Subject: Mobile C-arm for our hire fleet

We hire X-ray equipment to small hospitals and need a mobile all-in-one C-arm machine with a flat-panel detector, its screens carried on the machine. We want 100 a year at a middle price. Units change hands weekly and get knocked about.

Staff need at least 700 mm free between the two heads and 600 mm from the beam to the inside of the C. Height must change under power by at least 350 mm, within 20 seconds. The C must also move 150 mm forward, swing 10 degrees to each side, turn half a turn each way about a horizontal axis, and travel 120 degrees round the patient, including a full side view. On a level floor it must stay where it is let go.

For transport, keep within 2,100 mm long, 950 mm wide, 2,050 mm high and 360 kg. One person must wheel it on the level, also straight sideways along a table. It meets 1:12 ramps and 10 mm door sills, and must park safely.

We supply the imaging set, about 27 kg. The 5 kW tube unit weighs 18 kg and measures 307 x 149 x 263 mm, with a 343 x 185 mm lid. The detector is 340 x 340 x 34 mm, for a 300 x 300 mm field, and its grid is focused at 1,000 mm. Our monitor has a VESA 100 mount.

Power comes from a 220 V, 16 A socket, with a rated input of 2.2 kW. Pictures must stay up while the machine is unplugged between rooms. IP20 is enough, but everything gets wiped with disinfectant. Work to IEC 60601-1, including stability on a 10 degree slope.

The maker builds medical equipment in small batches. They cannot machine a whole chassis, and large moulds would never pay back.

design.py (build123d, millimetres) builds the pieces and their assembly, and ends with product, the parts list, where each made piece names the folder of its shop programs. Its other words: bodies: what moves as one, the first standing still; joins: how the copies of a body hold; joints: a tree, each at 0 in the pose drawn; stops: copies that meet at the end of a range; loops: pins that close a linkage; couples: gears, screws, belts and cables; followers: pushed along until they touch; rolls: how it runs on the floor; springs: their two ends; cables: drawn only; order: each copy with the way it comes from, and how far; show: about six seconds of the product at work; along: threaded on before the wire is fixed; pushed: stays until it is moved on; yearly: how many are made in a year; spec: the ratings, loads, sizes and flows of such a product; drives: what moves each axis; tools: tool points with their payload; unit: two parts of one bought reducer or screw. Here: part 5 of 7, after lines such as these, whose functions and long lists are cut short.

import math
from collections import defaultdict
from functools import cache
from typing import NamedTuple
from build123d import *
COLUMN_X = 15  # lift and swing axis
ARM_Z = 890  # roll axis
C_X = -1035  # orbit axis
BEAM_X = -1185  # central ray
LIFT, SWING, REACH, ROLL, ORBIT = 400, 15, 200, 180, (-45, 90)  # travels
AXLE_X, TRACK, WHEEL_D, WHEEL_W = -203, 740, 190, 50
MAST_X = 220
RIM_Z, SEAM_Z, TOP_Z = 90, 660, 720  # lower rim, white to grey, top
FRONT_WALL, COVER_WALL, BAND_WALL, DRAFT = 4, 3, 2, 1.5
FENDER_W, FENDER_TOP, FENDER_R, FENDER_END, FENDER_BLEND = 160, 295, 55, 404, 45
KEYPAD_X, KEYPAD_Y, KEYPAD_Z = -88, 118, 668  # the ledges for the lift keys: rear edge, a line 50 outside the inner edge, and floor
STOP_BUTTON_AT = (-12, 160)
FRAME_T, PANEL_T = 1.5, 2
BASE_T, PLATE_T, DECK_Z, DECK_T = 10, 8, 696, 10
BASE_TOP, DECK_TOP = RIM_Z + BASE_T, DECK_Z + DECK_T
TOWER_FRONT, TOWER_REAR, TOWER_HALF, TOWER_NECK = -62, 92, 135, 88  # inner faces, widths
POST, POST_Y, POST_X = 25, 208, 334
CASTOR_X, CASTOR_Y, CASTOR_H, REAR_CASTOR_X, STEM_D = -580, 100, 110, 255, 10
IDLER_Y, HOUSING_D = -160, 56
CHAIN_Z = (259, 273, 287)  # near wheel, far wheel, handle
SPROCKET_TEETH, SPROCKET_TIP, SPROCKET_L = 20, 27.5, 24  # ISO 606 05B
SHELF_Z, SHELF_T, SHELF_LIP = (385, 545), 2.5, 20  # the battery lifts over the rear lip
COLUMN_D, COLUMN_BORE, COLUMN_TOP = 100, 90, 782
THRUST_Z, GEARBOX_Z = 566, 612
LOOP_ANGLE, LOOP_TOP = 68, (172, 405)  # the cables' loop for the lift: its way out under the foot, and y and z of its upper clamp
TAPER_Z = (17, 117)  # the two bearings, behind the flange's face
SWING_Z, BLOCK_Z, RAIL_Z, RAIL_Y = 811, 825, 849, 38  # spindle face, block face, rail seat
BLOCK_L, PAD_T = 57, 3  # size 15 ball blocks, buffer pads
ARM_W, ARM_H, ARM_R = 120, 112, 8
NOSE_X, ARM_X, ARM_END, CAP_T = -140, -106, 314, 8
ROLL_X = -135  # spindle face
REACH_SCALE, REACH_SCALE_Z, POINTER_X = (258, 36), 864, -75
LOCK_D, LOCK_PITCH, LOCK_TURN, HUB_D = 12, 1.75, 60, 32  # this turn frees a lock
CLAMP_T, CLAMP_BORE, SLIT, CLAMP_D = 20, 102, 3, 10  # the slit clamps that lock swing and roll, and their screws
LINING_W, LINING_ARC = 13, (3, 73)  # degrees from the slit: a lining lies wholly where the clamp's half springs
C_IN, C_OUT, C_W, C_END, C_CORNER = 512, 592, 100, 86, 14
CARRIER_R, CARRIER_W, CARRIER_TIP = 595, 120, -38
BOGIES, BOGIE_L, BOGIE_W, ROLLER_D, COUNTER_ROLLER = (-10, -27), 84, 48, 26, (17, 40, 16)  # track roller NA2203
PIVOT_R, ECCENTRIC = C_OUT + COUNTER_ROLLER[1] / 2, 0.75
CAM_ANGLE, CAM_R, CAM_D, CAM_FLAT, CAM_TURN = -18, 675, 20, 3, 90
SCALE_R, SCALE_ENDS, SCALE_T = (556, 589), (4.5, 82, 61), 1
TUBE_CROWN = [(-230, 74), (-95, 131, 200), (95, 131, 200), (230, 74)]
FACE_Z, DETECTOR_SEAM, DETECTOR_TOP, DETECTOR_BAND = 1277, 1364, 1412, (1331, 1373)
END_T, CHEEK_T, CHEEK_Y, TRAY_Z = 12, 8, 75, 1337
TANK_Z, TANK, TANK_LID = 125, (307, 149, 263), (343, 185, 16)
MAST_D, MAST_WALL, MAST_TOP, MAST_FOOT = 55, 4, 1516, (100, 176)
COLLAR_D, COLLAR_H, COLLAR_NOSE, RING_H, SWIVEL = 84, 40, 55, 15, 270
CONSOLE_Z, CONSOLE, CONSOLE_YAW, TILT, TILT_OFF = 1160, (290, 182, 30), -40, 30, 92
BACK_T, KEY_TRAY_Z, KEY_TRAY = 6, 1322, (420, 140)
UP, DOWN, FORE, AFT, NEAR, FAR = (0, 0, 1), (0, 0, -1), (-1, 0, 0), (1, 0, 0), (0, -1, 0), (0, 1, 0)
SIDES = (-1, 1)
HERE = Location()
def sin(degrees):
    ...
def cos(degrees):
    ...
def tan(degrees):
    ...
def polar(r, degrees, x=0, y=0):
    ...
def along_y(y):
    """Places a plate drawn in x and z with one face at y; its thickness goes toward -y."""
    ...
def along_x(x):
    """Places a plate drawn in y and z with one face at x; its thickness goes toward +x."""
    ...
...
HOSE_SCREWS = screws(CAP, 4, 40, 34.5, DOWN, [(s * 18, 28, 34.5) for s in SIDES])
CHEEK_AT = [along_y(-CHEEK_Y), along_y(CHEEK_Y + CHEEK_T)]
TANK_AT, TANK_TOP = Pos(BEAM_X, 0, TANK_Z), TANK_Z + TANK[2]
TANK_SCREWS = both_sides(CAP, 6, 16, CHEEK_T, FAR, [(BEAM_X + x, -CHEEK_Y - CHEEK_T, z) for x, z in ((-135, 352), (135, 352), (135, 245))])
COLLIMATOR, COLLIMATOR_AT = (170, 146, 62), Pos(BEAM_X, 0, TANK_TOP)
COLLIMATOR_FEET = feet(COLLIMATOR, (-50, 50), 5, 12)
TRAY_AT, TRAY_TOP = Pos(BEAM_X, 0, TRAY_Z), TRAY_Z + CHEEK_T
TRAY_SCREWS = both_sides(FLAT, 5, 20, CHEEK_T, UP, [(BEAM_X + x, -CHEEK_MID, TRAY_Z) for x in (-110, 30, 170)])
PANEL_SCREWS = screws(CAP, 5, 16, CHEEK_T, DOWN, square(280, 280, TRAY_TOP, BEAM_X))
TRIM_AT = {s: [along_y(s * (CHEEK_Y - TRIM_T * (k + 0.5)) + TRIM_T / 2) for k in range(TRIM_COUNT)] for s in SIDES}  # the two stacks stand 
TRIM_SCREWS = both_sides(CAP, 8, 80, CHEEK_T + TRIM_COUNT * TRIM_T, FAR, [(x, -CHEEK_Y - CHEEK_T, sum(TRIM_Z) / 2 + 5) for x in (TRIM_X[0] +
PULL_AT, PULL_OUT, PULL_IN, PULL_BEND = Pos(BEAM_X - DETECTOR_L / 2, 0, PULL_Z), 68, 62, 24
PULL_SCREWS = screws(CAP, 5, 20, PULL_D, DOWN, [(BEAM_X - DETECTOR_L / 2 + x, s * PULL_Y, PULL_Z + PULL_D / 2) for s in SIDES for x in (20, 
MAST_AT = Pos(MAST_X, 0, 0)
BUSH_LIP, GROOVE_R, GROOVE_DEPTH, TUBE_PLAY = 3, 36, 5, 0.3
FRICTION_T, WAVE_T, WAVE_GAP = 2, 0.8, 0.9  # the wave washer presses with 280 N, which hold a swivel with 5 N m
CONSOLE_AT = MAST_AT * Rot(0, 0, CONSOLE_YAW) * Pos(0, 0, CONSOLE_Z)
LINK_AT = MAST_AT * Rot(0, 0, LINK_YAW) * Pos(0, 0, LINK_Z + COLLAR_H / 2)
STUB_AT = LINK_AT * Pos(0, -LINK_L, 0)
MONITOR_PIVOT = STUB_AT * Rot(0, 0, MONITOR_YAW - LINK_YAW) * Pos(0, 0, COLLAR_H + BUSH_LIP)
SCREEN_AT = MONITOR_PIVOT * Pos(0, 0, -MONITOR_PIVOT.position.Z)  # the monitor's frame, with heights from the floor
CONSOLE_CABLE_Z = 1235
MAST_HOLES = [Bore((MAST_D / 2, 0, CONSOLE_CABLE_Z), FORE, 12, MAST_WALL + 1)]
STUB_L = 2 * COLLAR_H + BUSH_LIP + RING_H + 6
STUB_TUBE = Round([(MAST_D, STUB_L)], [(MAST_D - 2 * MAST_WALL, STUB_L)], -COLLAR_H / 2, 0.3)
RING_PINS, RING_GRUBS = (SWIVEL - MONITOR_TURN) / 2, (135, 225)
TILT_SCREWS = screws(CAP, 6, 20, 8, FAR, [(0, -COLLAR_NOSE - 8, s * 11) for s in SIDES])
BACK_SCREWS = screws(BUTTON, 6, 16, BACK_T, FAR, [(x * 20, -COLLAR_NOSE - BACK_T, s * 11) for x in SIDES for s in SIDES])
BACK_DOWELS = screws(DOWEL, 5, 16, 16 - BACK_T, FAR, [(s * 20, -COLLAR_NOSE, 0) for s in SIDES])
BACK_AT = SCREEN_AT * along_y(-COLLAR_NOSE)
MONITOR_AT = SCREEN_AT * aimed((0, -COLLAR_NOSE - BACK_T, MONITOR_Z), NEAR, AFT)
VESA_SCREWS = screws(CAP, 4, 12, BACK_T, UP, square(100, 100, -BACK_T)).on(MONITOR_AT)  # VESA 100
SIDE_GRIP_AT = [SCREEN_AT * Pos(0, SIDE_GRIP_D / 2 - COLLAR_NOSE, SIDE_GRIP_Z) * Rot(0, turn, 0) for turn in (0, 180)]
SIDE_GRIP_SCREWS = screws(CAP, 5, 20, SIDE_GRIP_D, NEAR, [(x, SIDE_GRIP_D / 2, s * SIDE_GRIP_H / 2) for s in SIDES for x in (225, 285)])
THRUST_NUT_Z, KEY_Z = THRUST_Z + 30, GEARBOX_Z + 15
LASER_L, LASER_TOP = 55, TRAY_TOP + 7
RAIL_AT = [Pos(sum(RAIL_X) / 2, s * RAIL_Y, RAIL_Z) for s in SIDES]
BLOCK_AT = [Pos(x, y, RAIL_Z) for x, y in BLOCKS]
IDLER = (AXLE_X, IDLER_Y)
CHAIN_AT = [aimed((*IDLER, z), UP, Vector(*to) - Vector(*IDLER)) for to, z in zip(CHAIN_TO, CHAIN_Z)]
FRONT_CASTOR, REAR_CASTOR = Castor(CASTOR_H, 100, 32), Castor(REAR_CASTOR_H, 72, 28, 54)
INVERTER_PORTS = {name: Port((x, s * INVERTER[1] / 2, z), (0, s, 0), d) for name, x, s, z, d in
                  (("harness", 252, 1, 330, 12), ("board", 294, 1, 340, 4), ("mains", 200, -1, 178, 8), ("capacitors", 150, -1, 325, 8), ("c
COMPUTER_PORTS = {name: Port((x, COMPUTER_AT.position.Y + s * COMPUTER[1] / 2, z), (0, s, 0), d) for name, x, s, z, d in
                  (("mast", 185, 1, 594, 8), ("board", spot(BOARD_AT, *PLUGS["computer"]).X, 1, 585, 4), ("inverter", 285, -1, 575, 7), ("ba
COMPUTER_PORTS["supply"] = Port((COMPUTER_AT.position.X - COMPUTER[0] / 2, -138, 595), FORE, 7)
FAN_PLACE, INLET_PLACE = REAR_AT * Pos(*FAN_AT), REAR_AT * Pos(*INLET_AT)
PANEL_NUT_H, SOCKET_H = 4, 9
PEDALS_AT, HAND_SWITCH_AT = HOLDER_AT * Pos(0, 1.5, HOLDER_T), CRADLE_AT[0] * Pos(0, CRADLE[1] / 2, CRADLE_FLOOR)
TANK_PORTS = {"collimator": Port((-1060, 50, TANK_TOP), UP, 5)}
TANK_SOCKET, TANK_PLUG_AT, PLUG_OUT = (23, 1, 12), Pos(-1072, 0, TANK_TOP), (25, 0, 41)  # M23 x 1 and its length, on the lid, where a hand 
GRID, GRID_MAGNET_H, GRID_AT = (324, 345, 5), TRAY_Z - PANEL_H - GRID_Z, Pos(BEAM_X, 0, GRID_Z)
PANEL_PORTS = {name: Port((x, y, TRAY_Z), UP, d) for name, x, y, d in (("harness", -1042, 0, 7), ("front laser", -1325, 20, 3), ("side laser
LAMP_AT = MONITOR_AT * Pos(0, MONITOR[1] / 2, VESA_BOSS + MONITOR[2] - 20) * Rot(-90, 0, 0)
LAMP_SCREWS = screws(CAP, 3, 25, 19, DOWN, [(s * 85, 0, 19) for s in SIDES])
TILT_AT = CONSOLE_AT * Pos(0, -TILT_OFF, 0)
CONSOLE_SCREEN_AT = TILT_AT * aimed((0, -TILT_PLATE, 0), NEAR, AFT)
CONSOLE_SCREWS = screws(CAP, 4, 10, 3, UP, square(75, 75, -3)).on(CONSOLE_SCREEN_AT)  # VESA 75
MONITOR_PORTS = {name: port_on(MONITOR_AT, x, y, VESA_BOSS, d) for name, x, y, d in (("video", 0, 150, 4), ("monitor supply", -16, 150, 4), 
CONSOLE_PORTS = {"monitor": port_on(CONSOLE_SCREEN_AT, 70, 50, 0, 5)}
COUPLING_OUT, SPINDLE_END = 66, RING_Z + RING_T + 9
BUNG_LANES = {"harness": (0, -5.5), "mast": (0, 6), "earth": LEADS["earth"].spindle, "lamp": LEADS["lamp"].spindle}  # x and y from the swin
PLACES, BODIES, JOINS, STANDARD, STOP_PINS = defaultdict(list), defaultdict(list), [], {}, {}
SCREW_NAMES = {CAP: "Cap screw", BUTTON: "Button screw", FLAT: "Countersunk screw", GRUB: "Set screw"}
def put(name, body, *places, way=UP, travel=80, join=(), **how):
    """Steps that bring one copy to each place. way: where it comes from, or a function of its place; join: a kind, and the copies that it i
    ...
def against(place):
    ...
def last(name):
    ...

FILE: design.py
def drive(body, its, **how):
    name = f"{SCREW_NAMES[its.standard]} M{its.d}x{its.length}"
    STANDARD[name] = f"{its.standard} M{its.d}x{its.length}"
    return put(name, body, *[aimed(point, -Vector(way)) for point, way in its.seats], way=heading, travel=its.length + 2, **how)


def pin(body, d, length, start, way, *into, **how):
    """A dowel that is pressed in along way and begins at start."""
    STANDARD[f"Dowel {d}x{length}"] = f"ISO2338 {d}x{length}"
    return put(f"Dowel {d}x{length}", body, aimed(start, way), way=against, travel=length + 2, join=("press", *into), **how)


def stop_pin(body, d, length, start, way, into):
    """A hardened dowel, pressed in along way from start."""
    STOP_PINS[f"Stop pin {d}x{length}"] = d, length
    return put(f"Stop pin {d}x{length}", body, aimed(start, way), way=against, travel=length + 2, join=("press", into))


def dowels(body, its, into, kind=pin):
    return [step for point, way in its.seats for step in kind(body, its.d, its.length, Vector(point) - Vector(way) * (its.length - its.grip), way, into)]


def earthed(body, at):
    return put("Earth lug", body, at, way=heading, travel=15) + drive(body, BOND_SCREW.on(at))


def nuts(body, its):
    STANDARD[f"Nut M{its.d}"] = f"ISO4032 M{its.d}"
    return put(f"Nut M{its.d}", body, *[aimed(point, way) for point, way in its.starts(HERE, its.grip)], way=heading, travel=20)


def together(*steps):
    return [{**steps[0][0], "put": [copy for some in steps for step in some for copy in step["put"]]}]


def group(name, steps, way=UP, travel=100, **how):
    return [{"group": name, "steps": steps}, {"put": ["@" + name], "from": list(way), "travel": travel, **how}]


def in_panel(name, body, at, wall):
    """A switch or socket, held by its nut behind the wall."""
    return put(name, body, at, way=heading, travel=45) + put(f"Panel nut M{BARRELS[name][0]}", body, at * Pos(0, 0, -wall - PANEL_NUT_H), way=against, travel=40)


def ball_bearing(fixed, turning, place, way, seat):
    return together(put("Bearing outer", fixed, place, way=way, travel=30, join=("press", seat)), put("Bearing inner", turning, place))


def chassis():
    weld = lambda *to: ("weld", *to)
    return [*put("Base plate", "base", BASE_AT), *put("Bulkhead", "base", BULKHEAD_AT, join=weld("Base plate-1")), *put("Tower plate", "base", TOWER_AT, join=weld("Base plate-1")),
            *put("Mid plate", "base", MID_AT, join=weld("Tower plate-1", "Bulkhead-1"), travel=130), *put("Tower web", "base", TOWER_WEB_AT, way=NEAR, travel=130, join=weld("Tower plate-1", "Bulkhead-1", "Base plate-1")),
            *put("Post", "base", *POST_AT, join=weld("Base plate-1")), *put("Deck", "base", DECK_AT, join=weld("Tower plate-1", "Bulkhead-1", "Post-1", "Post-2")),
            *put("Leg web", "base", *WEB_AT, way=FORE, travel=220, join=weld("Base plate-1", "Tower plate-1")), *put("Toe plate", "base", TOE_AT, way=FORE, join=weld("Leg web-1", "Leg web-2")),
            *put("Axle beam", "base", AXLE_AT, join=weld("Leg web-1", "Leg web-2"))]


def pivot(y, turning):
    steps = put("Pivot housing", "base", Pos(AXLE_X, y, 0), way=DOWN, travel=50, join=("press", "Axle beam-1"))
    bearing = lambda at: together(put("Pivot cup", "base", at, way=against, travel=30, join=("press", last("Pivot housing"))), put("Pivot cone", turning, at))
    steps += bearing(Pos(AXLE_X, y, PIVOT_Z[0])) + put("Bearing spacer", turning, Pos(AXLE_X, y, 0), travel=40)
    return steps + bearing(Pos(AXLE_X, y, PIVOT_Z[1]) * Rot(180, 0, 0))


def casing_clip(body, at):
    return put("Casing clip", body, at, way=heading, travel=15) + drive(body, CLIP_SCREW.on(at))


def main_wheel(side, at, flip):
    fork = f"{side} fork"
    steps = pivot(at.position.Y, fork)
    parts = put("Fork crown", fork, CROWN_AT[flip]) + put("Fork spindle", fork, at, join=("weld", last("Fork crown")))
    parts += put("Fork leg", fork, at * along_y(-FORK_IN), at * along_y(FORK_IN + PLATE_T), way=DOWN, join=("weld", last("Fork crown")))
    parts += casing_clip(fork, CROWN_AT[flip] * EAR_CLIP_AT) + together(put("Main wheel", f"{side} wheel", at * WHEEL_AT, way=DOWN, travel=130), put("Wheel hub", fork, at * WHEEL_AT))
    parts += put("Wheel axle", fork, at * WHEEL_AT, way=NEAR) + drive(fork, ANCHOR_SCREWS.on(at))
    parts += put("Wheel disc", fork, *[at * disc for disc in DISC_AT], way=heading, travel=30) + drive(fork, HUB_SCREWS.on(at))
    steps += group(fork, parts, DOWN, 90) + put("Sprocket", fork, at * Pos(0, 0, PIN_Z) * Rot(180 * flip, 0, 0) * Pos(0, 0, -SPROCKET_L / 2), travel=40)
    steps += put("Thrust nut", fork, at * Pos(0, 0, PIVOT_Z[1] + SPROCKET_L), travel=20)
    return steps + pin(fork, 5, 36, spot(at, -18, 0, PIN_Z), AFT, last("Sprocket"), last("Fork spindle"))


def castor(kind, name, c, at, on):
    axle = at * aimed((-c.trail, 0, c.wheel / 2), FAR, AFT)
    return together(put(f"{kind} castor stem", on, at, way=DOWN, travel=20), put(f"{kind} castor body", f"{name} castor", at), put(f"{kind} castor wheels", f"{name} castor wheels", axle))


CASTORS = [("Front", "near", FRONT_CASTOR, Pos(CASTOR_X, -CASTOR_Y, 0), "base"), ("Front", "far", FRONT_CASTOR, Pos(CASTOR_X, CASTOR_Y, 0), "base"),
           ("Rear", "rear", REAR_CASTOR, REAR_CASTOR_AT, "castor arm")]


def running_gear():
    steps = pivot(IDLER_Y, "idler") + put("Idler shaft", "idler", Pos(*IDLER), way=DOWN, travel=100) + put("Triple sprocket", "idler", Pos(*IDLER, PIVOT_Z[1]), travel=55)
    steps += put("Thrust nut", "idler", Pos(*IDLER, PIVOT_Z[1] + TRIPLE_L), travel=20) + pin("idler", 5, 36, (AXLE_X - 18, IDLER_Y, PIN_Z), AFT, "Triple sprocket-1", "Idler shaft-1")
    steps += [step for at in BEAM_CLIP_AT for step in casing_clip("base", at)]
    return steps + main_wheel("near", FORK_AT[0], 0) + main_wheel("far", FORK_AT[1], 1) + castor(*CASTORS[0]) + castor(*CASTORS[1])


def sprung_castor():
    arm = put("Castor arm", "castor arm", CASTOR_ARM_AT) + put("Castor tongue", "castor arm", TONGUE_AT, way=DOWN, join=("weld", "Castor arm-1")) + dowels("castor arm", ARM_PINS, "Castor arm-1", stop_pin)
    arm += [step for s, at in zip(SIDES, PIVOT_LUG_AT) for step in put("Pivot lug", "base", at, way=(0, s, 0), travel=15)]
    steps = [{"group": "castor arm", "steps": arm}, {"put": ["@castor arm"], "path": [[0, 0, 40], [280, 0, 0]]}] + drive("base", PIVOT_LUG_SCREWS)
    steps += put("Castor spring", "base", *SPRING_SEATS, travel=20) + put("Spring post", "base", *SPRING_POST_AT, travel=110)
    return steps + drive("base", SPRING_POST_SCREWS) + castor(*CASTORS[2])


def cable_clamp(body, at):
    return put("Cable clamp", body, at, way=heading, travel=20) + drive(body, CABLE_CLAMP_SCREWS.on(at))

def lift():
    steps = put("Foot buffer", "base", *[Pos(*at, BASE_TOP) for at in FOOT_BUFFERS], travel=20)
    foot = put("Carriage", "column", CARRIAGE_AT) + put("Lift block", "column", *LIFT_BLOCK_AT, way=NEAR, travel=20) + drive("column", LIFT_BLOCK_SCREWS.on(*LIFT_BLOCK_AT))
    foot += put("Foot", "column", FOOT_AT, way=DOWN) + drive("column", CARRIAGE_SCREWS) + cable_clamp("column", FOOT_CLAMP_AT) + earthed("column", BOND_AT["column"])
    rails = put("Rail plate", "base", RAIL_PLATE_AT) + put("Lift rail", "base", *LIFT_RAIL_AT, way=FAR, travel=20) + drive("base", LIFT_RAIL_SCREWS.on(*LIFT_RAIL_AT))
    steps += [{"group": "carriage", "steps": foot}, {"put": ["@carriage"], "path": [[0, 0, 12], [0, 400, 0]]}] + group("lift rails", rails, UP, 600)
    steps += put("Rail pad", "base", *[RAIL_PAD_AT * Pos(0, z) for z in RAIL_PAD_Z], travel=500) + drive("base", RAIL_PLATE_SCREWS)
    parts = put("Thrust housing", "base", SCREW_AT) + ball_bearing("base", "lead screw", SCREW_AT * Pos(0, 0, THRUST_Z), DOWN, "Thrust housing-1")
    parts += together(put("Thrust race", "base", SCREW_AT * Pos(0, 0, THRUST_Z + 20), travel=40), put("Thrust balls", "lead screw", SCREW_AT * Pos(0, 0, THRUST_Z + 20)))
    parts += together(put("Lead screw", "lead screw", SCREW_AT, way=DOWN, travel=120), put("Lead nut", "column", SCREW_AT), put("Safety nut", "column", SCREW_AT))
    parts += put("Thrust nut", "lead screw", SCREW_AT * Pos(0, 0, THRUST_NUT_Z))
    parts += put("Key", "lead screw", SCREW_AT, way=AFT, travel=10, join=("press", "Lead screw-1")) + together(put("Gear motor", "base", SCREW_AT), put("Gear output", "lead screw", SCREW_AT))
    steps += group("lift drive", parts, FAR, 250) + drive("base", DRIVE_SCREWS) + drive("column", NUT_SCREWS)
    steps += put("Wiper seat", "base", COLUMN_AT, travel=20) + drive("base", WIPER_SEAT_SCREWS)
    steps += group("column", put("Column", "column", COLUMN_AT) + put("Column plug", "column", COLUMN_AT, way=DOWN, join=("weld", "Column-1")), UP, 620) + drive("column", FOOT_SCREWS)
    steps += put("Limit switch", "base", *[aimed((COLUMN_X, SENSOR_Y, z), NEAR) for z in SENSOR_Z], way=NEAR, travel=30) + cable_clamp("base", TOP_CLAMP_AT)
    return steps + put("Panel nut M12", "base", *[aimed((COLUMN_X, -TOWER_HALF - PLATE_T, z), NEAR) for z in SENSOR_Z], way=NEAR, travel=35)


def shelf_with_nuts(k):
    return put("Shelf", "base", SHELF_AT[k]) + put("Clinch nut", "base", *[SHELF_AT[k] * aimed((*at, 0), DOWN) for at in SHELF_NUTS[k]], way=DOWN, travel=10, join=("press", last("Shelf")))


def electrics():
    steps = sprung_castor() + put("Ballast", "base", *BALLAST_AT, way=AFT, travel=200) + drive("base", BALLAST_SCREWS) + put("Earth lug", "base", *[Pos(*at, BASE_TOP) * Rot(0, 0, 180) for at in EARTH_POINTS]) + drive("base", EARTH_SCREWS)
    steps += put("Inverter", "base", INVERTER_AT, way=AFT, travel=270) + drive("base", INVERTER_FEET.on(INVERTER_AT))
    steps += group("lower shelf", shelf_with_nuts(0), NEAR, 480) + drive("base", SHELF_SCREWS.on(SHELF_AT[0]))
    steps += put("Battery unit", "base", BATTERY_AT, path=[[0, 0, SHELF_LIP + 3], [260, 0, 0]]) + drive("base", BATTERY_FEET.on(BATTERY_AT))
    shelf = shelf_with_nuts(1) + put("Standoff", "base", *[BOARD_AT * Pos(x, y, -10) for x, y, _ in BOARD_HOLES], way=DOWN, travel=20, join=("press", "Shelf-2"))
    shelf += put("Interface board", "base", BOARD_AT) + drive("base", BOARD_SCREWS)
    steps += group("upper shelf", shelf, NEAR, 480) + drive("base", SHELF_SCREWS.on(SHELF_AT[1])) + put("Computer", "base", COMPUTER_AT, way=NEAR, travel=320) + drive("base", COMPUTER_FEET.on(COMPUTER_AT))
    for name, at, its in (("Lift supply", SUPPLY_AT[0], SUPPLY_FEET), ("Logic supply", SUPPLY_AT[1], SUPPLY_FEET), ("Lift driver", DRIVER_AT, DRIVER_FEET), ("Contactor", CONTACTOR_AT, CONTACTOR_FEET)):
        steps += put(name, "base", at, way=heading, travel=40) + drive("base", its.on(at))
    return steps + put("Capacitor module", "base", CAPACITORS_AT, path=[[-190, 0, 0], [0, 0, 130]]) + drive("base", CAPACITOR_FEET.on(CAPACITORS_AT))


HANDLE_BODIES = ("steering handle", "brake handle")


def steering():
    steps = [step for at in (STEER_STOP, *CRANK_STOPS) for step in stop_pin("base", 8, 20, (*at, DECK_TOP), DOWN, "Deck-1")]
    steps += put("Cable lug", "base", LUG_AT, way=FAR, travel=60) + drive("base", LUG_SCREWS)
    steps += put("Cable adjuster", "base", *[LUG_AT * Pos(BRAKE_Y, z) for z in WIRES_Z], way=FORE, travel=15)
    for s, at, body in zip(SIDES, SHAFTS, HANDLE_BODIES):
        steps += put("Shaft bush", "base", Pos(*at, RIM_Z), join=("press", "Base plate-1"), travel=20) + put("Shaft bush", "base", Pos(*at, DECK_Z), join=("press", "Deck-1"), travel=20)
        if s < 0:
            steps += put("Steering cam", body, STEER_CAM_AT, path=[[0, 0, -12], [0, -90, 0]]) + put("Sprocket", body, Pos(*at, CHAIN_Z[2] - 5), way=NEAR)
        else:
            crank = put("Crank", body, Pos(*at, DECK_Z - CRANK_T) * Rot(0, 0, -90)) + put("Brake link", "brake link", BRAKE_LINK_AT, way=DOWN, travel=20)
            crank += put("Shoulder screw", body, aimed(BRAKE_PIN, DOWN), way=DOWN, travel=20)
            steps += group("brake crank", crank, FAR, 90) + pin("brake link", 8, 30, (*BRAKE_TAIL, WIRES_Z[0] + 27), DOWN, "Brake link-1")
        steps += put("Handle shaft", body, Pos(*at), travel=650)
        steps += pin(body, 5, 36, (at[0] + 18, at[1], SHAFT_PINS[1]), FORE, ("Steering cam-1", "Crank-1")[s > 0], last("Handle shaft"), path=[[60, 0, 0], [0, s * 80, 0]])
        if s < 0:
            steps += pin(body, 5, 36, (at[0] + 18, at[1], SHAFT_PINS[0]), FORE, last("Sprocket"), last("Handle shaft"))
    steps += put("Detent block", "base", DETENT_AT, path=[[0, 0, -25], [0, -90, 0]]) + drive("base", DETENT_SCREWS) + put("Detent ball", "detent", DETENT_AXIS * Pos(0, 0, BALL_R), way=heading, travel=70)
    steps += put("Detent spring", "base", DETENT_AXIS * Pos(0, 0, DETENT_SEATS[0]), way=heading, travel=60) + drive("base", DETENT_PLUG.on(DETENT_AT))
    return steps + [step for name, at in zip(("Near chain", "Far chain", "Handle chain"), CHAIN_AT) for step in put(name, "base", at, in_place="threaded")]


def earthed_frame(name, side):
    at = FRAME_STUD_AT[side]
    steps = put(name, "base", FRAME_AT[side]) + put("Earth stud", "base", at, way=against, travel=15, join=("press", last(name)))
    return steps + put("Earth lug", "base", at * Pos(0, 0, FRAME_T), way=heading, travel=15) + put("Nut M5", "base", at * Pos(0, 0, FRAME_T + 1), way=heading, travel=15)


def cabinet():
    steps = put("Leg cover", "base", LEG_AT) + drive("base", LEG_SCREWS) + drive("base", TOE_SCREWS) + put("Front cover", "base", HERE, path=[[0, 0, 220], [-430, 0, 0]]) + drive("base", FRONT_SCREWS)
    for s in SIDES:
        steps += put("Fender cap", "base", Pos(AXLE_X, 0, 0) * Rot(0, 0, 90 + 90 * s) * Pos(-AXLE_X, 0, 0) * along_y(-FENDER_END), way=(0, s, 0), travel=20, join=("glue", "Front cover-1"))
    rear = put("Rear panel", "base", REAR_AT) + put("Fan", "base", FAN_PLACE, way=FORE) + drive("base", FAN_SCREWS) + put("Mains inlet", "base", INLET_PLACE, way=FORE) + drive("base", INLET_SCREWS)
    rear += put("Cradle", "base", CRADLE_AT[1], way=AFT, travel=10, join=("glue", "Rear panel-1"))
    rear += put("Earth lug", "base", aimed((POST_X + POST, *EARTH_STUD.seats[0][0][1:]), FORE, NEAR), way=FORE) + drive("base", EARTH_STUD) + nuts("base", EARTH_STUD)
    steps += group("rear panel", rear, AFT)
    near = earthed_frame("Near frame", -1) + put("Near panel", "base", PANEL_AT[-1], way=NEAR, join=("glue", "Near frame-1"))
    far = earthed_frame("Far frame", 1) + put("Far panel", "base", PANEL_AT[1], way=FAR, join=("glue", "Far frame-1")) + put("Holder", "base", HOLDER_AT, way=FAR)
    far += drive("base", HOLDER_SCREWS) + nuts("base", HOLDER_SCREWS) + put("Cradle", "base", CRADLE_AT[0], way=FAR, travel=10, join=("glue", "Far panel-1"))
    bow_parts = put("Bow cover", "base", HERE) + put("Socket panel", "base", SOCKET_PANEL_AT, way=heading, travel=20, join=("glue", "Bow cover-1"))
    bow_parts += [step for name, x in ON_SOCKET_PANEL.items() for step in in_panel(name, "base", SOCKET_PANEL_AT * Pos(x, 0, 0), SOCKET_WALL)]
    top = put("Top cover", "base", HERE) + in_panel("Stop button", "base", Pos(*STOP_BUTTON_AT, TOP_Z), COVER_WALL)
    top += put("Lift keypad", "base", *[Pos(KEYPAD_AT[0], s * KEYPAD_AT[1], KEYPAD_Z) for s in SIDES], join=("glue", "Top cover-1"))
    steps += put("Cover rest", "base", *[Pos(*at, DECK_TOP) for at in REST_AT], travel=20) + group("top", top, UP, 140) + put("Wiper", "base", COLUMN_AT) + drive("base", WIPER_SCREWS)
    steps += group("bow", bow_parts, FORE, 400) + drive("base", BOW_SCREWS)
    steps += group("near side", near, NEAR) + group("far side", far, FAR) + drive("base", REAR_SCREWS) + drive("base", SILL_SCREWS)
    for s, at, body in zip(SIDES, SHAFTS, HANDLE_BODIES):
        steps += put("Handle washer", "base", Pos(*at, TOP_Z + 1), travel=30) + put("Handle", body, Pos(*at, HANDLE_Z) * along_y(0), travel=30)
        steps += pin(body, 5, 30, (at[0], at[1] + s * 15, SHAFT_PINS[2]), (0, -s, 0), last("Handle"), f"Handle shaft-{1 + (s > 0)}")
    steps += put("Floor plug", "base", Pos(COLUMN_X, 0, RIM_Z), way=DOWN, travel=15, join=("press", "Base plate-1"))
    steps += put("Hand switch", "base", HAND_SWITCH_AT, join=("rests", last("Cradle")), path=[list(heading(HAND_SWITCH_AT, way)) for way in ((0, 0, CRADLE[2] - CRADLE_FLOOR + 1), (0, 80, 0))])
    return steps + put("Foot switch", "base", PEDALS_AT, way=heading, travel=120, join=("rests", "Holder-1"))


def pivot_set(at, fixed, turning, **how):
    """A spindle on its link, then the cartridge with its two bearings, preloaded by the locknut."""
    inward = heading(at)
    steps = put("Spindle", turning, at, way=inward, travel=20) + drive(turning, SPINDLE_SCREWS.on(at))
    parts = put("Cartridge", fixed, at, **how)
    for place, way in ((at * Pos(0, 0, TAPER_Z[0]), -inward), (at * Pos(0, 0, NUT_Z) * Rot(180, 0, 0), inward)):
        parts += together(put("Taper cup", fixed, place, way=way, travel=30, join=("press", last("Cartridge"))), put("Taper cone", turning, place))
    for a in SWING_PINS * (fixed == "column"):
        parts += stop_pin(fixed, SWING_PIN, 24, spot(at, *polar(COLUMN_D / 2 + 14, a), COLLAR_Z + COLLAR_T / 2), heading(at, (*polar(-1, a), 0)), last("Cartridge"))
    return steps + group(f"{turning} cartridge", parts, inward, 160) + put("Spindle nut", turning, at * Pos(0, 0, NUT_Z), way=inward, travel=40)


def lined(name, body, at):
    """A slit clamp with a lining bonded into each half."""
    steps = put(name, body, at)
    for flip in (0, 180):
        place = at * Pos(0, 0, CLAMP_T - 8) * Rot(flip, 0, 0)
        steps += put("Brake lining", body, place, way=heading(place, (*polar(-1, sum(LINING_ARC) / 2), 0)), travel=10, join=("glue", last(name)))
    return steps


def clamp_lock(body, on, stop_in):
    """Its lever is bonded in with retaining compound."""
    at, jaws = LOCKS[body], CLAMP_AT[body]
    steps = put("Nut M10", on, jaws * aimed((JAW_R, -JAW_Y, JAW_Z), NEAR, UP), way=against(jaws), travel=20) + drive(on, NUT_GRUB.on(jaws))
    steps += put("Disc spring", on, *[at * Pos(0, 0, k * DISC_SPRING[2]) for k in range(-DISC_COUNT[body], 0)], way=FAR, travel=40) + put("Clamp screw", body, at, way=FAR, travel=100)
    steps += dowels(on, LOCK_STOPS[body], stop_in, stop_pin) + dowels(body, CLAMP_STOP.on(at), last("Clamp screw"), stop_pin)
    STANDARD["Nut M10"] = "ISO4032 M10"
    return steps + put("Lever", body, at * aimed((HUB_D / 2, 0, CLAMP_LEVER_Z), AFT), way=heading, travel=35, join=("glue", last("Clamp screw")))


def reach_lock():
    at = LOCKS["reach lock"]
    return put("Lock pad", "housing", at, way=FAR, travel=40) + put("Reach lever", "reach lock", at, way=FAR, travel=30) + dowels("housing", REACH_STOP, "Lock plate-1", stop_pin)


def cross_arm():
    arm = put("Cross arm", "arm", ARM_AT) + put("Rail", "arm", *RAIL_AT, way=DOWN, travel=30) + drive("arm", RAIL_SCREWS)
    for k, at in enumerate(BLOCK_AT):
        arm += put("Ball block", "housing", at, way=AFT, travel=430)
    for s in SIDES:
        arm += put("Reach scale", "arm", aimed((POINTER_X + REACH / 2, s * ARM_W / 2, REACH_SCALE_Z), (0, s, 0), (-s, 0, 0)), way=heading, travel=10, join=("glue", "Cross arm-1"))
    arm += put("Brake strip", "arm", LOCKS["reach lock"] * Pos(0, 0, -SCALE_T), way=FAR, travel=10, join=("glue", "Cross arm-1"))
    stop = put("Roll stop", "arm", ROLL_STOP_AT) + put("Roll buffer", "arm", *ROLL_PAD_AT, way=against, travel=10, join=("glue", "Roll stop-1"))
    arm += group("roll stop", stop, FORE, 180) + drive("arm", ROLL_STOP_SCREWS)
    guide = put("Cable guide", "arm", on_arm(GUIDE_X))
    guide += put("Insert", "arm", *[aimed(point, -way) for point, way in GUIDE_SCREWS.starts(HERE, GUIDE_SCREWS.grip)], way=DOWN, travel=15, join=("press", "Cable guide-1"))
    arm += group("cable guide", guide, AFT, 200) + drive("arm", GUIDE_SCREWS)
    pads = lambda x, way, to: put("Reach buffer", "arm", *[Pos(0, s * RAIL_Y, ARM_Z - ARM_H / 2 + 5) * along_x(x) for s in SIDES], way=way, travel=10, join=("glue", to))
    arm += dowels("arm", ROLL_DOWELS, "Cross arm-1", stop_pin) + group("nose", put("Nose", "arm", NOSE_AT) + pads(ARM_X, AFT, "Nose-1"), FORE, 45) + drive("arm", NOSE_SCREWS)
    arm += group("roll clamp", lined("Roll clamp", "arm", CLAMP_AT["roll lock"]), FORE, 30) + drive("arm", ROLL_CLAMP_SCREWS)
    cap = put("Arm cap", "arm", ARM_CAP_AT) + pads(ARM_END - PAD_T, FORE, "Arm cap-1") + put("Arm handle", "arm", TAIL_AT, way=AFT) + drive("arm", TAIL_SCREWS)
    arm += group("arm cap", cap, AFT, 30) + drive("arm", ARM_CAP_SCREWS)
    steps = put("Swing housing", "housing", HOUSING_AT) + put("Swing grommet", "housing", Pos(COLUMN_X, 0, BLOCK_Z), travel=15, join=("press", "Swing housing-1"))
    steps += put("Cable trough", "housing", TROUGH_AT, travel=20) + drive("housing", TROUGH_SCREWS)
    steps += earthed("housing", BOND_AT["housing"]) + pivot_set(SWING_AT, "column", "housing") + group("cross arm", arm, UP, 30) + drive("housing", BLOCK_SCREWS)
    steps += dowels("housing", SWING_DOWELS, "Swing housing-1") + group("swing clamp", lined("Swing clamp", "housing", CLAMP_AT["swing lock"]), DOWN, 170) + drive("housing", SWING_CLAMP_SCREWS)
    steps += put("Cable bung", "housing", SWING_AT * Pos(0, 0, SPINDLE_END), way=DOWN, travel=15, join=("press", "Spindle-1"))
    steps += put("Lock plate", "housing", LOCK_PLATE_AT, way=FAR) + drive("housing", LOCK_PLATE_SCREWS)
    return group("arm on its housing", steps, UP, 160) + drive("column", COLUMN_SCREWS) + clamp_lock("swing lock", "housing", "Swing housing-1") + reach_lock()


CAM_AT = C_AT * Pos(*polar(CAM_R, CAM_ANGLE)) * Rot(0, 0, LEVER_ANGLE)
PLUNGER_AT = C_AT * aimed((0, 0, 0), RADIAL, UP)

def carrier():
    steps = put("Carrier", "carrier", C_AT) + put("Hose coupling", "carrier", COUPLING_AT["carrier"], way=FAR, travel=20)
    steps += put("Roll scale", "carrier", aimed((ROLL_X - BOSS_STEP, 0, ARM_Z), FORE, (0, sin(1), -cos(1))), way=AFT, travel=30, join=("glue", "Carrier-1"))
    steps += stop_pin("carrier", HUB_PIN, 14, spot(C_AT, *HUB_PIN_HOLE.at) + Vector(0, 4, 0), NEAR, "Carrier-1") + put("Cam shaft", "orbit lock", CAM_AT, way=NEAR, travel=170)
    for s in (1, -1):
        hub = CAM_AT * Pos(0, 0, s * ORBIT_HUB_Z) * Rot(90 - 90 * s, 0, 0)
        steps += put("Orbit hub", "orbit lock", hub, way=heading, travel=50)
        steps += put("Lever", "orbit lock", hub * aimed((HUB_D / 2, 0, ORBIT_LEVER_Z), AFT), way=heading, travel=35, join=("glue", last("Orbit hub"), "Cam shaft-1"))
    steps += put("Plunger", "shoe", PLUNGER_AT, way=against, travel=90) + put("Shoe spring", "carrier", PLUNGER_AT * Pos(0, 0, BRIDGE_R[0] + GLAND_L), way=against, travel=70)
    steps += put("Gland", "carrier", PLUNGER_AT, way=against, travel=60) + put("Brake shoe", "shoe", PLUNGER_AT * Pos(0, 0, PLUNGER_TIP) * Rot(180, 0, 0), way=heading, travel=20)
    for angle, pivot_at in zip(BOGIES, PIVOT_AT):
        at, shaft = C_AT * on_c(PIVOT_R, angle), C_AT * pivot_at
        parts = put("Rocking block", "carrier", at)
        for name, places in (("Load roller", LOAD_ROLLERS), ("Side roller", SIDE_ROLLERS)):
            parts += put(name, "carrier", *[at * place for place in places], way=heading, travel=30)
        for flip in (0, 180):
            bush = at * Rot(0, flip, 0)
            parts += put("Eccentric bush", "carrier", bush, way=heading, travel=35)
            parts += pin("carrier", *KEY_PIN, spot(bush, 0, ECCENTRIC - PIVOT_D / 2 + KEYWAY_DEPTH - 0.1 - KEY_PIN[1], KEY_PIN_Z), heading(bush, FAR), last("Eccentric bush"))
        steps += put("Counter roller", "carrier", *[shaft * Rot(0, flip, 0) * Pos(0, 0, BUSH_HALF) for flip in (0, 180)], way=heading(at, FORE), travel=50)
        steps += group(f"rocking block {-angle}", parts, heading(at, FORE), 60)
        steps += put("Pivot shaft", "carrier", shaft, way=heading, travel=130) + put("Pivot cap", "carrier", shaft, way=against, travel=15) + drive("carrier", PIVOT_SCREW.on(shaft))
    steps += pivot_set(ROLL_AT, "arm", "carrier", join=("press", "Nose-1")) + stop_pin("carrier", SPINDLE_PIN, 14, spot(ROLL_AT, SPINDLE_PIN_TIP, 0, RING_Z + RING_T / 2), DOWN, "Spindle-2")
    steps += put("Stop ring", "stop ring", ROLL_AT * Pos(0, 0, RING_Z), way=AFT, travel=30) + put("Circlip", "carrier", ROLL_AT * Pos(0, 0, RING_Z + RING_T + RING_PLAY + 0.05), way=AFT, travel=20, join=("snap", "Spindle-2"))
    steps += put("Spindle grommet", "carrier", ROLL_AT * Pos(0, 0, SPINDLE_END), way=AFT, travel=15, join=("press", "Spindle-2"))
    steps = group("carrier", steps, FORE, 190) + drive("arm", ROLL_SCREWS)
    return steps + clamp_lock("roll lock", "arm", "Roll clamp-1")


def c_arm():
    parts = put("C profile", "c", C_AT)
    for name, places in RACE_AT.items():
        parts += put(name, "c", *places, way=FORE, travel=20, join=("glue", "C profile-1"), turn={"at": [C_X, 0, ARM_Z], "axis": list(NEAR), "angle": 180})
    for side, word in ((1, "near"), (-1, "far")):
        for half in ("Upper", "Lower"):
            parts += put(f"{half} {word} scale", "c", C_AT * on_side(0, 0, side), way=heading, travel=10, join=("glue", "C profile-1"))
    for at in GRIP_AT:
        parts += put("Hand rail", "c", C_AT * at, way=heading, travel=10)
        for k, foot in enumerate(GRIP_FEET):
            parts += drive("c", GRIP_SCREWS.only(k).on(C_AT * at), path=[list(heading(C_AT * at, (0, 0, -36))), list(heading(C_AT * at, Vector(foot).normalized() * 50))])
    parts += put("Hose coupling", "c", COUPLING_AT["c"], way=FAR, travel=20) + put("Hose block", "c", C_AT * HOSE_BLOCK_AT, way=NEAR, travel=10) + drive("c", HOSE_SCREWS.on(C_AT * HOSE_BLOCK_AT))
    steps = group("C", parts, FORE, turn={"at": [C_X, 0, ARM_Z], "axis": list(NEAR), "angle": C_END - BOGIES[0] - 8}) + dowels("c", END_DOWELS.on(*END_AT), "C profile-1")
    for name, at, post in zip(("tube end", "detector end"), END_AT, (BUFFER_POST, 0)):
        seat = at * aimed((BUFFER_R - END_R, 0, 0), DOWN)
        parts = put("End plate", "c", at) + dowels("c", CHEEK_DOWELS.on(at), last("End plate"))
        if post:
            parts += put("Buffer post", "c", seat, way=heading, travel=15)
        parts += put("Washer M6", "c", seat * Pos(0, 0, post), way=heading, travel=10)
        steps += group(name, parts + put("Track buffer", "c", seat * Pos(0, 0, WASHER_T + post), way=heading, travel=15), heading(at), 110)
    return steps + drive("c", END_SCREWS.on(*END_AT))


def tube_head():
    steps = put("Tube cheek", "c", CHEEK_AT[0], way=NEAR) + put("Tube cheek", "c", CHEEK_AT[1], way=FAR) + drive("c", CHEEK_SCREWS.on(END_AT[0]))
    steps += put("Tube tank", "c", TANK_AT, travel=280) + drive("c", TANK_SCREWS) + put("Collimator", "c", COLLIMATOR_AT) + drive("c", COLLIMATOR_FEET.on(COLLIMATOR_AT))
    steps += put("Tank plug", "c", TANK_PLUG_AT, travel=30) + put("Laser", "c", *[COLLIMATOR_AT * Pos(x, y, COLLIMATOR[2] - 16) for x, y in TUBE_LASERS], travel=30)
    steps += put("Neck seal", "c", NECK_SEAL_AT, travel=90, join=("glue", "C profile-1"))
    steps += put("Tube tub", "c", TUB_AT, way=DOWN, travel=240) + put("Tube band", "c", TUB_AT, way=DOWN, travel=290) + drive("c", TUB_SCREWS)
    cap = put("Tube cap", "c", TUBE_CAP_AT) + put("Band seal", "c", TUBE_CAP_AT, travel=130, join=("glue", "Tube cap-1")) + in_panel("Laser button", "c", BUTTON_AT["tube"], COVER_WALL)
    cap += put("Laser window", "c", *[TUBE_CAP_AT * Pos(x, y, TUBE_CROWN[1][1] - WINDOW_T) for x, y in TUBE_LASERS], travel=10, join=("glue", "Tube cap-1"))
    return steps + group("tube cap", cap, UP, 140) + drive("c", TUBE_CAP_SCREWS)


BUTTON_AT = {head: at * aimed(hole.at, -Vector(hole.along)) for head, at, hole in (("tube", TUBE_CAP_AT, TUBE_BUTTON), ("detector", DOME_AT, DOME_BUTTON))}


def detector_head():
    steps = []
    for k, s in enumerate(SIDES):
        its = TRIM_SCREWS.only(2 * k, 2 * k + 1)
        parts = put("Detector cheek", "c", CHEEK_AT[k]) + put("Trim weight", "c", *TRIM_AT[s], way=(0, -s, 0), travel=20) + drive("c", its) + nuts("c", its)
        steps += group(f"{('near', 'far')[k]} cheek", parts, (0, s, 0), 90)
    steps += drive("c", CHEEK_SCREWS.on(END_AT[1])) + put("Detector tray", "c", TRAY_AT, way=DOWN) + drive("c", TRAY_SCREWS)
    steps += put("Detector laser", "c", *[Pos(BEAM_X + x, y, LASER_TOP - LASER_L) for x, y in DETECTOR_LASERS], travel=60)
    steps += put("Panel nut M12", "c", *[Pos(BEAM_X + x, y, TRAY_TOP) for x, y in DETECTOR_LASERS], travel=15) + put("Flat panel", "c", TRAY_AT, way=DOWN) + drive("c", PANEL_SCREWS)
    steps += put("Grid magnet", "c", GRID_AT, way=DOWN, travel=20, join=("glue", "Flat panel-1"))
    steps += put("Detector pan", "c", PAN_AT, way=DOWN, travel=100) + put("Carbon face", "c", Pos(BEAM_X, 0, FACE_Z - 2), way=DOWN, join=("glue", "Detector pan-1"))
    steps += put("Detector band", "c", PAN_AT, way=DOWN, travel=110) + drive("c", PAN_SCREWS) + put("Detector handle", "c", PULL_AT, way=FORE) + drive("c", PULL_SCREWS)
    dome = put("Detector dome", "c", DOME_AT) + in_panel("Laser button", "c", BUTTON_AT["detector"], COVER_WALL)
    steps += put("Detector lid", "c", LID_AT, travel=130) + group("dome", dome, UP, 100) + drive("c", DOME_SCREWS)
    grid = put("Grid", "c", GRID_AT, join=("magnet", "Grid magnet-1")) + put("Grid handle", "c", GRID_AT, way=NEAR, travel=15, join=("glue", "Grid-1"))
    JOINS.append(["Grid handle-1", "Detector pan-1", "snap"])
    return steps + group("grid", grid, NEAR, 380)


def clamp_ring(body, at):
    return put("Mast ring", body, at, travel=420) + drive(body, Screws(GRUB, 8, 12, 0, [((*polar(MAST_D / 2 + 12, a), RING_H / 2), (*polar(-1, a), 0)) for a in RING_GRUBS]).on(at))


def swivel_top(body, at, pins):
    """The friction washer, its wave washer and the ring with the stop pins, over the swivel at."""
    face = at * Pos(0, 0, COLLAR_H / 2)
    ring_at = face * Pos(0, 0, FRICTION_T + WAVE_GAP)
    steps = put("Friction washer", body, face, travel=380) + put("Swivel washer", body, face * Pos(0, 0, FRICTION_T), travel=380) + clamp_ring(body, ring_at)
    return steps + [step for s in pins for step in stop_pin(body, 6, 20, spot(ring_at, *polar(GROOVE_R, s * RING_PINS), 13), DOWN, last("Mast ring"))]


def bushed(name, body, at):
    return put(name, body, at) + put("Swivel bush", body, at, way=DOWN, travel=50, join=("press", last(name)))


CONSOLE_MID, LINK_MID = 90, -90  # the middles of their swivels: the console faces the operator, the link points at the C


def mast():
    under = -COLLAR_H / 2 - BUSH_LIP - RING_H
    steps = group("mast", put("Mast", "arm", MAST_AT) + put("Mast flange", "arm", MAST_AT * Pos(0, 0, MAST_Z), way=DOWN, join=("weld", "Mast-1")), UP, 20) + drive("arm", MAST_SCREWS)
    steps += put("Earth grommet", "arm", Pos(EARTH_PORT.at), travel=30, join=("press", "Mast flange-1"))
    steps += earthed("arm", BOND_AT["arm"]) + put("Mast foot", "arm", MAST_AT * Pos(0, 0, MAST_Z), travel=600) + clamp_ring("arm", MAST_AT * Pos(0, 0, CONSOLE_Z + under) * Rot(0, 0, -90))
    steps += group("console collar", bushed("Swivel collar", "console collar", CONSOLE_AT), UP, 400) + swivel_top("arm", MAST_AT * Pos(0, 0, CONSOLE_Z) * Rot(0, 0, CONSOLE_MID + 90 + RING_PINS), [-1])
    steps += together(put("Tilt base", "console collar", TILT_AT, way=heading(TILT_AT, NEAR)), put("Tilt plate", "console", TILT_AT)) + drive("console collar", TILT_SCREWS.on(CONSOLE_AT))
    steps += put("Console", "console", CONSOLE_SCREEN_AT, way=heading) + drive("console", CONSOLE_SCREWS) + clamp_ring("arm", MAST_AT * Pos(0, 0, LINK_AT.position.Z + under) * Rot(0, 0, -90))
    link = bushed("Monitor link", "link", LINK_AT) + put("Monitor stub", "link", STUB_AT) + drive("link", Screws(GRUB, 8, 12, 0, [((s * (MAST_D / 2 + 12), 0, 0), (-s, 0, 0)) for s in SIDES]).on(STUB_AT))
    steps += group("link", link, UP, 100) + swivel_top("arm", MAST_AT * Pos(0, 0, LINK_AT.position.Z) * Rot(0, 0, LINK_MID + 90 + RING_PINS), [-1])
    collar = bushed("Swivel collar", "monitor", MONITOR_PIVOT) + dowels("monitor", BACK_DOWELS.on(MONITOR_PIVOT), last("Swivel collar"))
    steps += group("monitor collar", collar, UP, 100) + swivel_top("link", STUB_AT * Pos(0, 0, COLLAR_H + BUSH_LIP) * Rot(0, 0, 90), SIDES)
    steps += put("Tube plug", "arm", MAST_AT * Pos(0, 0, MAST_TOP), travel=20, join=("press", "Mast-1"))
    steps += put("Tube plug", "link", STUB_AT * Pos(0, 0, STUB_TUBE.start + STUB_L), travel=20, join=("press", "Monitor stub-1"))
    steps += put("Mast grommet", "arm", MAST_AT * aimed(MAST_HOLES[0].at, AFT), way=AFT, travel=10, join=("press", "Mast-1")) + put("Monitor back", "monitor", BACK_AT, way=heading) + drive("monitor", BACK_SCREWS.on(MONITOR_PIVOT))
    steps += put("Monitor handle", "monitor", *SIDE_GRIP_AT, way=heading(SCREEN_AT, FAR), travel=15) + drive("monitor", SIDE_GRIP_SCREWS.on(*SIDE_GRIP_AT))
    steps += put("Monitor", "monitor", MONITOR_AT, way=heading) + drive("monitor", VESA_SCREWS) + put("Exposure lamp", "monitor", LAMP_AT) + drive("monitor", LAMP_SCREWS.on(LAMP_AT))
    return steps + put("Keyboard", "monitor", SCREEN_AT * Pos(0, -COLLAR_NOSE - 98, KEY_TRAY_Z + BACK_T), way=heading(SCREEN_AT, NEAR), travel=140, join=("glue", "Monitor back-1"))


ORDER = [*chassis(), *running_gear(), *lift(), *electrics(), *steering(), *cabinet(), *cross_arm(), *carrier(), *c_arm(), *tube_head(), *detector_head(), *mast()]


def copies(name, piece):
    return [place * piece for place in PLACES[name]]


# ================================================================ cables
BEND = 3.3  # least radius, in diameters
EARTH_WIRE, GREY_CABLE = "#8bb52e rubber", "#c9cacc rubber"


def laid(body, corners, radius):
    """Points and directions along a run through corners, each rounded."""
    points = [Vector(p) for p in corners]
    ways = [(b - a).normalized() for a, b in zip(points, points[1:])]
    turns = [0, *[a.get_angle(b) for a, b in zip(ways, ways[1:])], 0]
    legs = [(b - a).length / (tan(p / 2) + tan(q / 2) or 1) for a, b, p, q in zip(points, points[1:], turns, turns[1:])]
    marks = [(points[0], ways[0])]
    for k, (a, b) in enumerate(zip(ways, ways[1:]), 1):
        r, half = min(radius, *legs[k - 1 : k + 1]), turns[k] / 2
        crown = [(points[k] + (b - a).normalized() * (r / cos(half) - r), (a + b).normalized())] if half > 25 else []
        marks += [(points[k] - a * (r * tan(half)), a), *crown, (points[k] + b * (r * tan(half)), b)]
    marks.append((points[-1], ways[-1]))
    return [[body, [round(v, 1) for v in p], [round(v, 3) for v in way]] for k, (p, way) in enumerate(marks) if not k or (p - marks[k - 1][0]).length > 1]


def cable(d, *runs, finish="black rubber"):
    """Each run is a body and the corners on it; between two runs the cable hangs free."""
    return {"d": d, "finish": finish, "through": [mark for body, *corners in runs for mark in laid(body, corners, BEND * d)]}


def wire(d, *corners, **look):
    return cable(d, ("base", *corners), **look)


def from_plug(d, name, z, y, *corners):
    """Up from a plug of the board to height z, across to y, and on."""
    at = spot(BOARD_AT, *PLUGS[name], BOARD[2])
    return wire(d, at, (at.X, at.Y, z), (at.X, y, z), *corners)


def coiled(before, after, d=4, pitch=5):
    """A retractile cord: whole turns from the end of one plain length to the start of the other."""
    start, run, r = Vector(before[-1]), Vector(after[0]) - Vector(before[-1]), BEND * d
    axis, count = aimed(start, run, start - Vector(before[-2])), 4 * round(run.length / pitch)
    turns = [["base", [round(v, 1) for v in spot(axis, *polar(r, 90 * k - 90, 0, r), run.length * k / count)], [round(v, 3) for v in heading(axis, (*polar(1, 90 * k), 0))]] for k in range(1, count)]
    return {"d": d, "finish": GREY_CABLE, "through": [*laid("base", before, r), *turns, *laid("base", after, r)]}


def by_c(r, angle, y=0):
    x, z = polar(r, angle, C_X, ARM_Z)
    return x, y, z


def in_c(y, *angles):
    return [by_c(CABLE_R + 1, a, y) for a in angles]


HOSE_Y, HOSE_LOW, EXIT_X, EXIT_Z = 166, 335, HOSE_EXIT[0] + C_X, HOSE_EXIT[1] + ARM_Z
COUPLING_IN, FAR_LANE, CORD_Y, RISE_X = C_W / 2 - COUPLING_THREAD[2], 228, 268, BEAM_X + TANK_LID[0] / 2 + 7
MAINS_Y, KEYS_Y = -184, -140  # between the castor's spring and the steering shaft; behind the rail plate
CONSOLE_BIGHT = [(25, 45), (25, 10), (-25, 10), (-45, 35)]  # y and z beside the collar: the slack that the console's lead winds round the mast
ROLL_START, ROLL_TURN = TROUGH_X[0] + FINGER_L, TROUGH_X[0] + FINGER_L + REACH / 2  # x where the lower legs of the arm's loops leave their fingers, and where they turn up


def to_clamp(name, z):
    """Forward at height z, and down through the clamp on the bulkhead."""
    d, y = LANES[name]
    return spot(TOP_CLAMP_AT, LOOP_TOP[1] - z, y, d / 2), spot(TOP_CLAMP_AT, 70, y, d / 2)


def under_foot(name, r):
    """In from the lift's loop and through the clamp under the foot, to this radius."""
    d, y = LANES[name]
    return [spot(FOOT_CLAMP_AT, at - FOOT_CLAMP_R, y, d / 2) for at in (120 - 2 * y, r)]


def at_bung(name, *heights):
    x, y = BUNG_LANES[name]
    return [(COLUMN_X + x, y, z) for z in heights]


def up_column(name, *more):
    return "column", *under_foot(name, -10), *more, *at_bung(name, 540, 590)


BUNG_Z = SWING_Z - SPINDLE_END + 8  # its inner face


def into_bung(name):
    return "housing", *at_bung(name, BUNG_Z - 23, BUNG_Z)


def into_trough(name, *start):
    """From the corners start, and under the trough's fingers."""
    floor = BLOCK_Z + TROUGH_T + LEADS[name].d / 2
    return "housing", *start, (TROUGH_X[0] - 4, TROUGH_Y[name], floor), (ROLL_START, TROUGH_Y[name], floor)


def up_spindle(name, *start):
    """A lead's way from start up the swing spindle, to the trough."""
    d, (x, y), *_ = LEADS[name]
    return into_trough(name, *start, (COLUMN_X + x, y, BUNG_Z + 40), (COLUMN_X + x, y, BLOCK_Z + TROUGH_T + d / 2 + 1))


def rolling(name, first, *rest):
    """A lead that comes on the runs first, rolls back 100 along the trough as the reach runs out, and goes on through the guide."""
    d, _, (y, z), _ = LEADS[name]
    low, high = Vector(ROLL_TURN, TROUGH_Y[name], BLOCK_Z + TROUGH_T + d / 2), Vector(ROLL_TURN, y, ARM_Z + z)
    r = (high - low).length / 2
    loop = laid("arm", [low - Vector(2, 0), low + Vector(r, 0), high + Vector(r, 0), (GUIDE_X + GUIDE_T, y, high.Z)], r)
    (body, *corners), *more = rest
    return {**cable(d), "through": cable(d, *first)["through"] + loop + cable(d, (body, (GUIDE_X, y, high.Z), *corners), *more)["through"]}


def to_carrier(name):
    """Through the roll spindle to the carrier's coupling."""
    _, _, (y0, z0), (y, z) = LEADS[name]
    return rolling(name, [up_spindle(name, *at_bung("harness", BUNG_Z))], ("arm", (GUIDE_X - 8, y0, ARM_Z + z0), (74, y, ARM_Z + z), (58, y, ARM_Z + z)),
                   ("carrier", (ROLL_X, y, ARM_Z + z), (-215, y, ARM_Z + z), (EXIT_X - z, y - 8, EXIT_Z - y), (EXIT_X - z, CARRIER_W / 2 - COUPLING_THREAD[2], EXIT_Z - y)))


def back_again(name, x0, x1):
    """A fixed turn at x0, ahead of the guide, and aft through its notch to x1."""
    _, _, (y0, z0), (y, z) = LEADS[name]
    return (x0, y0, ARM_Z + z0), (x0, y, ARM_Z + z), (x1, y, ARM_Z + z)


def to_monitor(name, first, turn, off, *end):
    """From the runs first through the arm, up the mast, off from its middle, and over the link."""
    x = MAST_X + off
    return rolling(name, first, ("arm", *back_again(name, turn, x), (x, 11, MAST_Z - 12), (x, 11, 1100), (x, 6, 1300), (x, 6, MAST_TOP + 20)),
                   ("link", spot(LINK_AT, -off, -25, 200), spot(LINK_AT, -off, -50, 250)), ("monitor", *end))


def behind_panel(name):
    """Square up to the back of a switch or socket of the socket panel."""
    return [spot(SOCKET_PANEL_AT, ON_SOCKET_PANEL[name], 0, -BARRELS[name][2] - off) for off in (24, 0)]


def before_panel(name):
    return [spot(SOCKET_PANEL_AT, ON_SOCKET_PANEL[name], 0, SOCKET_H + off) for off in (16, 0)]


def far_lane(z, x=None):
    """Forward over the bulkhead's far shoulder, outside the brake's shaft and cables."""
    return [(at, FAR_LANE, z) for at in (x, 0) if at is not None]


def brake_cable(side, z, lane):
    """From its clip on the axle beam to the one on the fork's ear it hangs free in a loop 255 long under the beam. Over the steering's range its ends are 80 to 180 apart,
    its radius stays over 25, and it clears beam, wheel and cover."""
    far, top = side > 0, 270 + 4 * side
    beam, ear = BEAM_CLIP_AT[far] * Pos(0, 0, CASING_AXIS), CROWN_AT[far] * EAR_CLIP_AT * Pos(0, 0, CASING_AXIS)
    above = spot(beam, (beam.position.Z - top) / cos(BEAM_CLIP_SLANT))
    bend = spot(ear, (CASING_R - EAR_R + CLIP_OFF * sin(CASING_SLANT)) / cos(CASING_SLANT))
    across = [(-110, above.Y, top)] if far else [(AXLE_X + 74, BRAKE_Y, top), (AXLE_X + 74, above.Y + 40, top)]
    return cable(CASING_D, ("brake link", (BRAKE_TAIL[0] - 4, BRAKE_Y, z), (BRAKE_TAIL[0] - 6, BRAKE_Y, z)),
                 ("base", (LUG_X + 13, BRAKE_Y, z), (lane, BRAKE_Y, z), (lane, BRAKE_Y, 350 - lane), *across, above, spot(beam, 5)),
                 (f"{('near', 'far')[far]} fork", spot(ear, 5), bend, (bend.X, bend.Y, 140), spot(CROWN_AT[far], 40, -20, 115 - CROWN_Z)))


CABLES = [
    # The harness, with the tank's earth core, in three plugged lengths. First: inverter, loop beside the column, column, and as loose leads through swing spindle, arm and roll spindle to the carrier.
    # The leads are robot cable, rated for 7.5 diameters in a rolling loop and 360 degrees of twist a metre. Their crimped contacts pass the spindles, and click into the coupling afterwards.
    cable(12, ("base", *INVERTER_PORTS["harness"].lead(71), (252, 190, 470), (185, LOOP_TOP[0] - LANES["harness"][1], 470), *to_clamp("harness", 470)), up_column("harness"), into_bung("harness"), finish=GREY_CABLE),
    *[to_carrier(name) for name in ("filament", "data", "supply and earth", "tube drive")],

    # Second: the hose, which hangs free outside the hand rails. It is 1150 long; its ends are 820 apart at most.
    cable(12, ("carrier", spot(COUPLING_AT["carrier"], z=COUPLING_OUT), (EXIT_X, HOSE_Y, EXIT_Z), (EXIT_X, HOSE_Y, HOSE_LOW + 60), (EXIT_X - 50, HOSE_Y, HOSE_LOW), (EXIT_X - 85, HOSE_Y, HOSE_LOW)),
          ("c", by_c(CABLE_R, -5, HOSE_Y), by_c(CABLE_R, 0, HOSE_Y), spot(COUPLING_AT["c"], z=COUPLING_OUT)), finish=GREY_CABLE),
    # Third: inside the C, down to the tank and up to the detector. Then the short leads in the two heads.
    cable(12, ("c", by_c(CABLE_R, -0.4, COUPLING_IN), by_c(CABLE_R, -0.4, -2), *in_c(0, -9, -20, -31, -42, -53, -64, -75), by_c(CABLE_R + 6, -81), (RISE_X, 0, ARM_Z - CABLE_R - 6), (RISE_X, 0, TANK_TOP + PLUG_OUT[2]), spot(TANK_PLUG_AT, *PLUG_OUT)), finish=GREY_CABLE),
    cable(7, ("c", by_c(CABLE_R, 0.7, COUPLING_IN), by_c(CABLE_R, 0.7), *in_c(0, 9, 20, 31, 42, 53, 64, 75, 84), *PANEL_PORTS["harness"].lead(88)[::-1])),
    *[cable(3, ("c", *PANEL_PORTS[name].lead(35), (BEAM_X + x, y, TRAY_Z + 35), (BEAM_X + x, y, LASER_TOP))) for name, (x, y) in zip(("front laser", "side laser"), DETECTOR_LASERS)],
    cable(3, ("c", *PANEL_PORTS["button"].lead(DETECTOR_TOP + LASER_BUTTON_Z - 1 - TRAY_Z), spot(BUTTON_AT["detector"], z=-20))),
    cable(5, ("c", *TANK_PORTS["collimator"].lead(32), (BEAM_X + COLLIMATOR[0] / 2, TANK_PORTS["collimator"].at[1], TANK_TOP + 32))),
    cable(3, ("c", (BEAM_X - COLLIMATOR[0] / 2, 40, TANK_TOP + 10), spot(BUTTON_AT["tube"], z=-63), spot(BUTTON_AT["tube"], z=-20))),
    # Mast cable: computer to monitor, touch and supply from the monitor's USB-C output; the keyboard is on its hub.
    cable(8, ("base", *COMPUTER_PORTS["mast"].lead(138), (135, LOOP_TOP[0] - LANES["mast"][1], 615), *to_clamp("mast", 615)), up_column("mast", (COLUMN_X + 3, -12, 200), (COLUMN_X + 16, 0, 400)), into_bung("mast")),
    *[to_monitor(name, [up_spindle(name, *at_bung("mast", BUNG_Z))], turn, off, *MONITOR_PORTS[name].lead(54)[::-1]) for name, turn, off in (("video", 70, 0), ("monitor supply", 80, 6))],
    cable(5, ("monitor", *MONITOR_PORTS["console"].lead(54)), ("link", spot(LINK_AT, 14, -50, 235), spot(LINK_AT, 14, -25, 185)),
          ("arm", (MAST_X, -6, MAST_TOP + 20), (MAST_X, -6, 1300), (MAST_X, 0, CONSOLE_CABLE_Z), (MAST_X + 34, 0, CONSOLE_CABLE_Z)),
          ("console collar", *[spot(CONSOLE_AT, 70, y, z) for y, z in CONSOLE_BIGHT]), ("console", *CONSOLE_PORTS["monitor"].lead(25)[::-1])),
    # The warning lamp has its own line from the interface board.
    to_monitor("lamp", [("base", spot(BOARD_AT, *PLUGS["lamp"], BOARD[2]), spot(BOARD_AT, *PLUGS["lamp"], 22), spot(BOARD_AT, -58, 0, 22), (130, LOOP_TOP[0] - LANES["lamp"][1], 600), *to_clamp("lamp", 600)),
                        up_column("lamp", (COLUMN_X - 14, -2, 160), (COLUMN_X - 14, 16, 260), (COLUMN_X + 8, 18, 440)), up_spindle("lamp", *at_bung("lamp", BUNG_Z - 23))],
               90, -6, spot(LAMP_AT, 40, 95, -20), spot(LAMP_AT, 40, 60, 10), spot(LAMP_AT, 40, 15, 10)),
    cable(3, ("monitor", *[spot(SCREEN_AT, 150, y - COLLAR_NOSE, 1336) for y in (-36, 20)], *MONITOR_PORTS["keyboard"].lead(30)[::-1])),
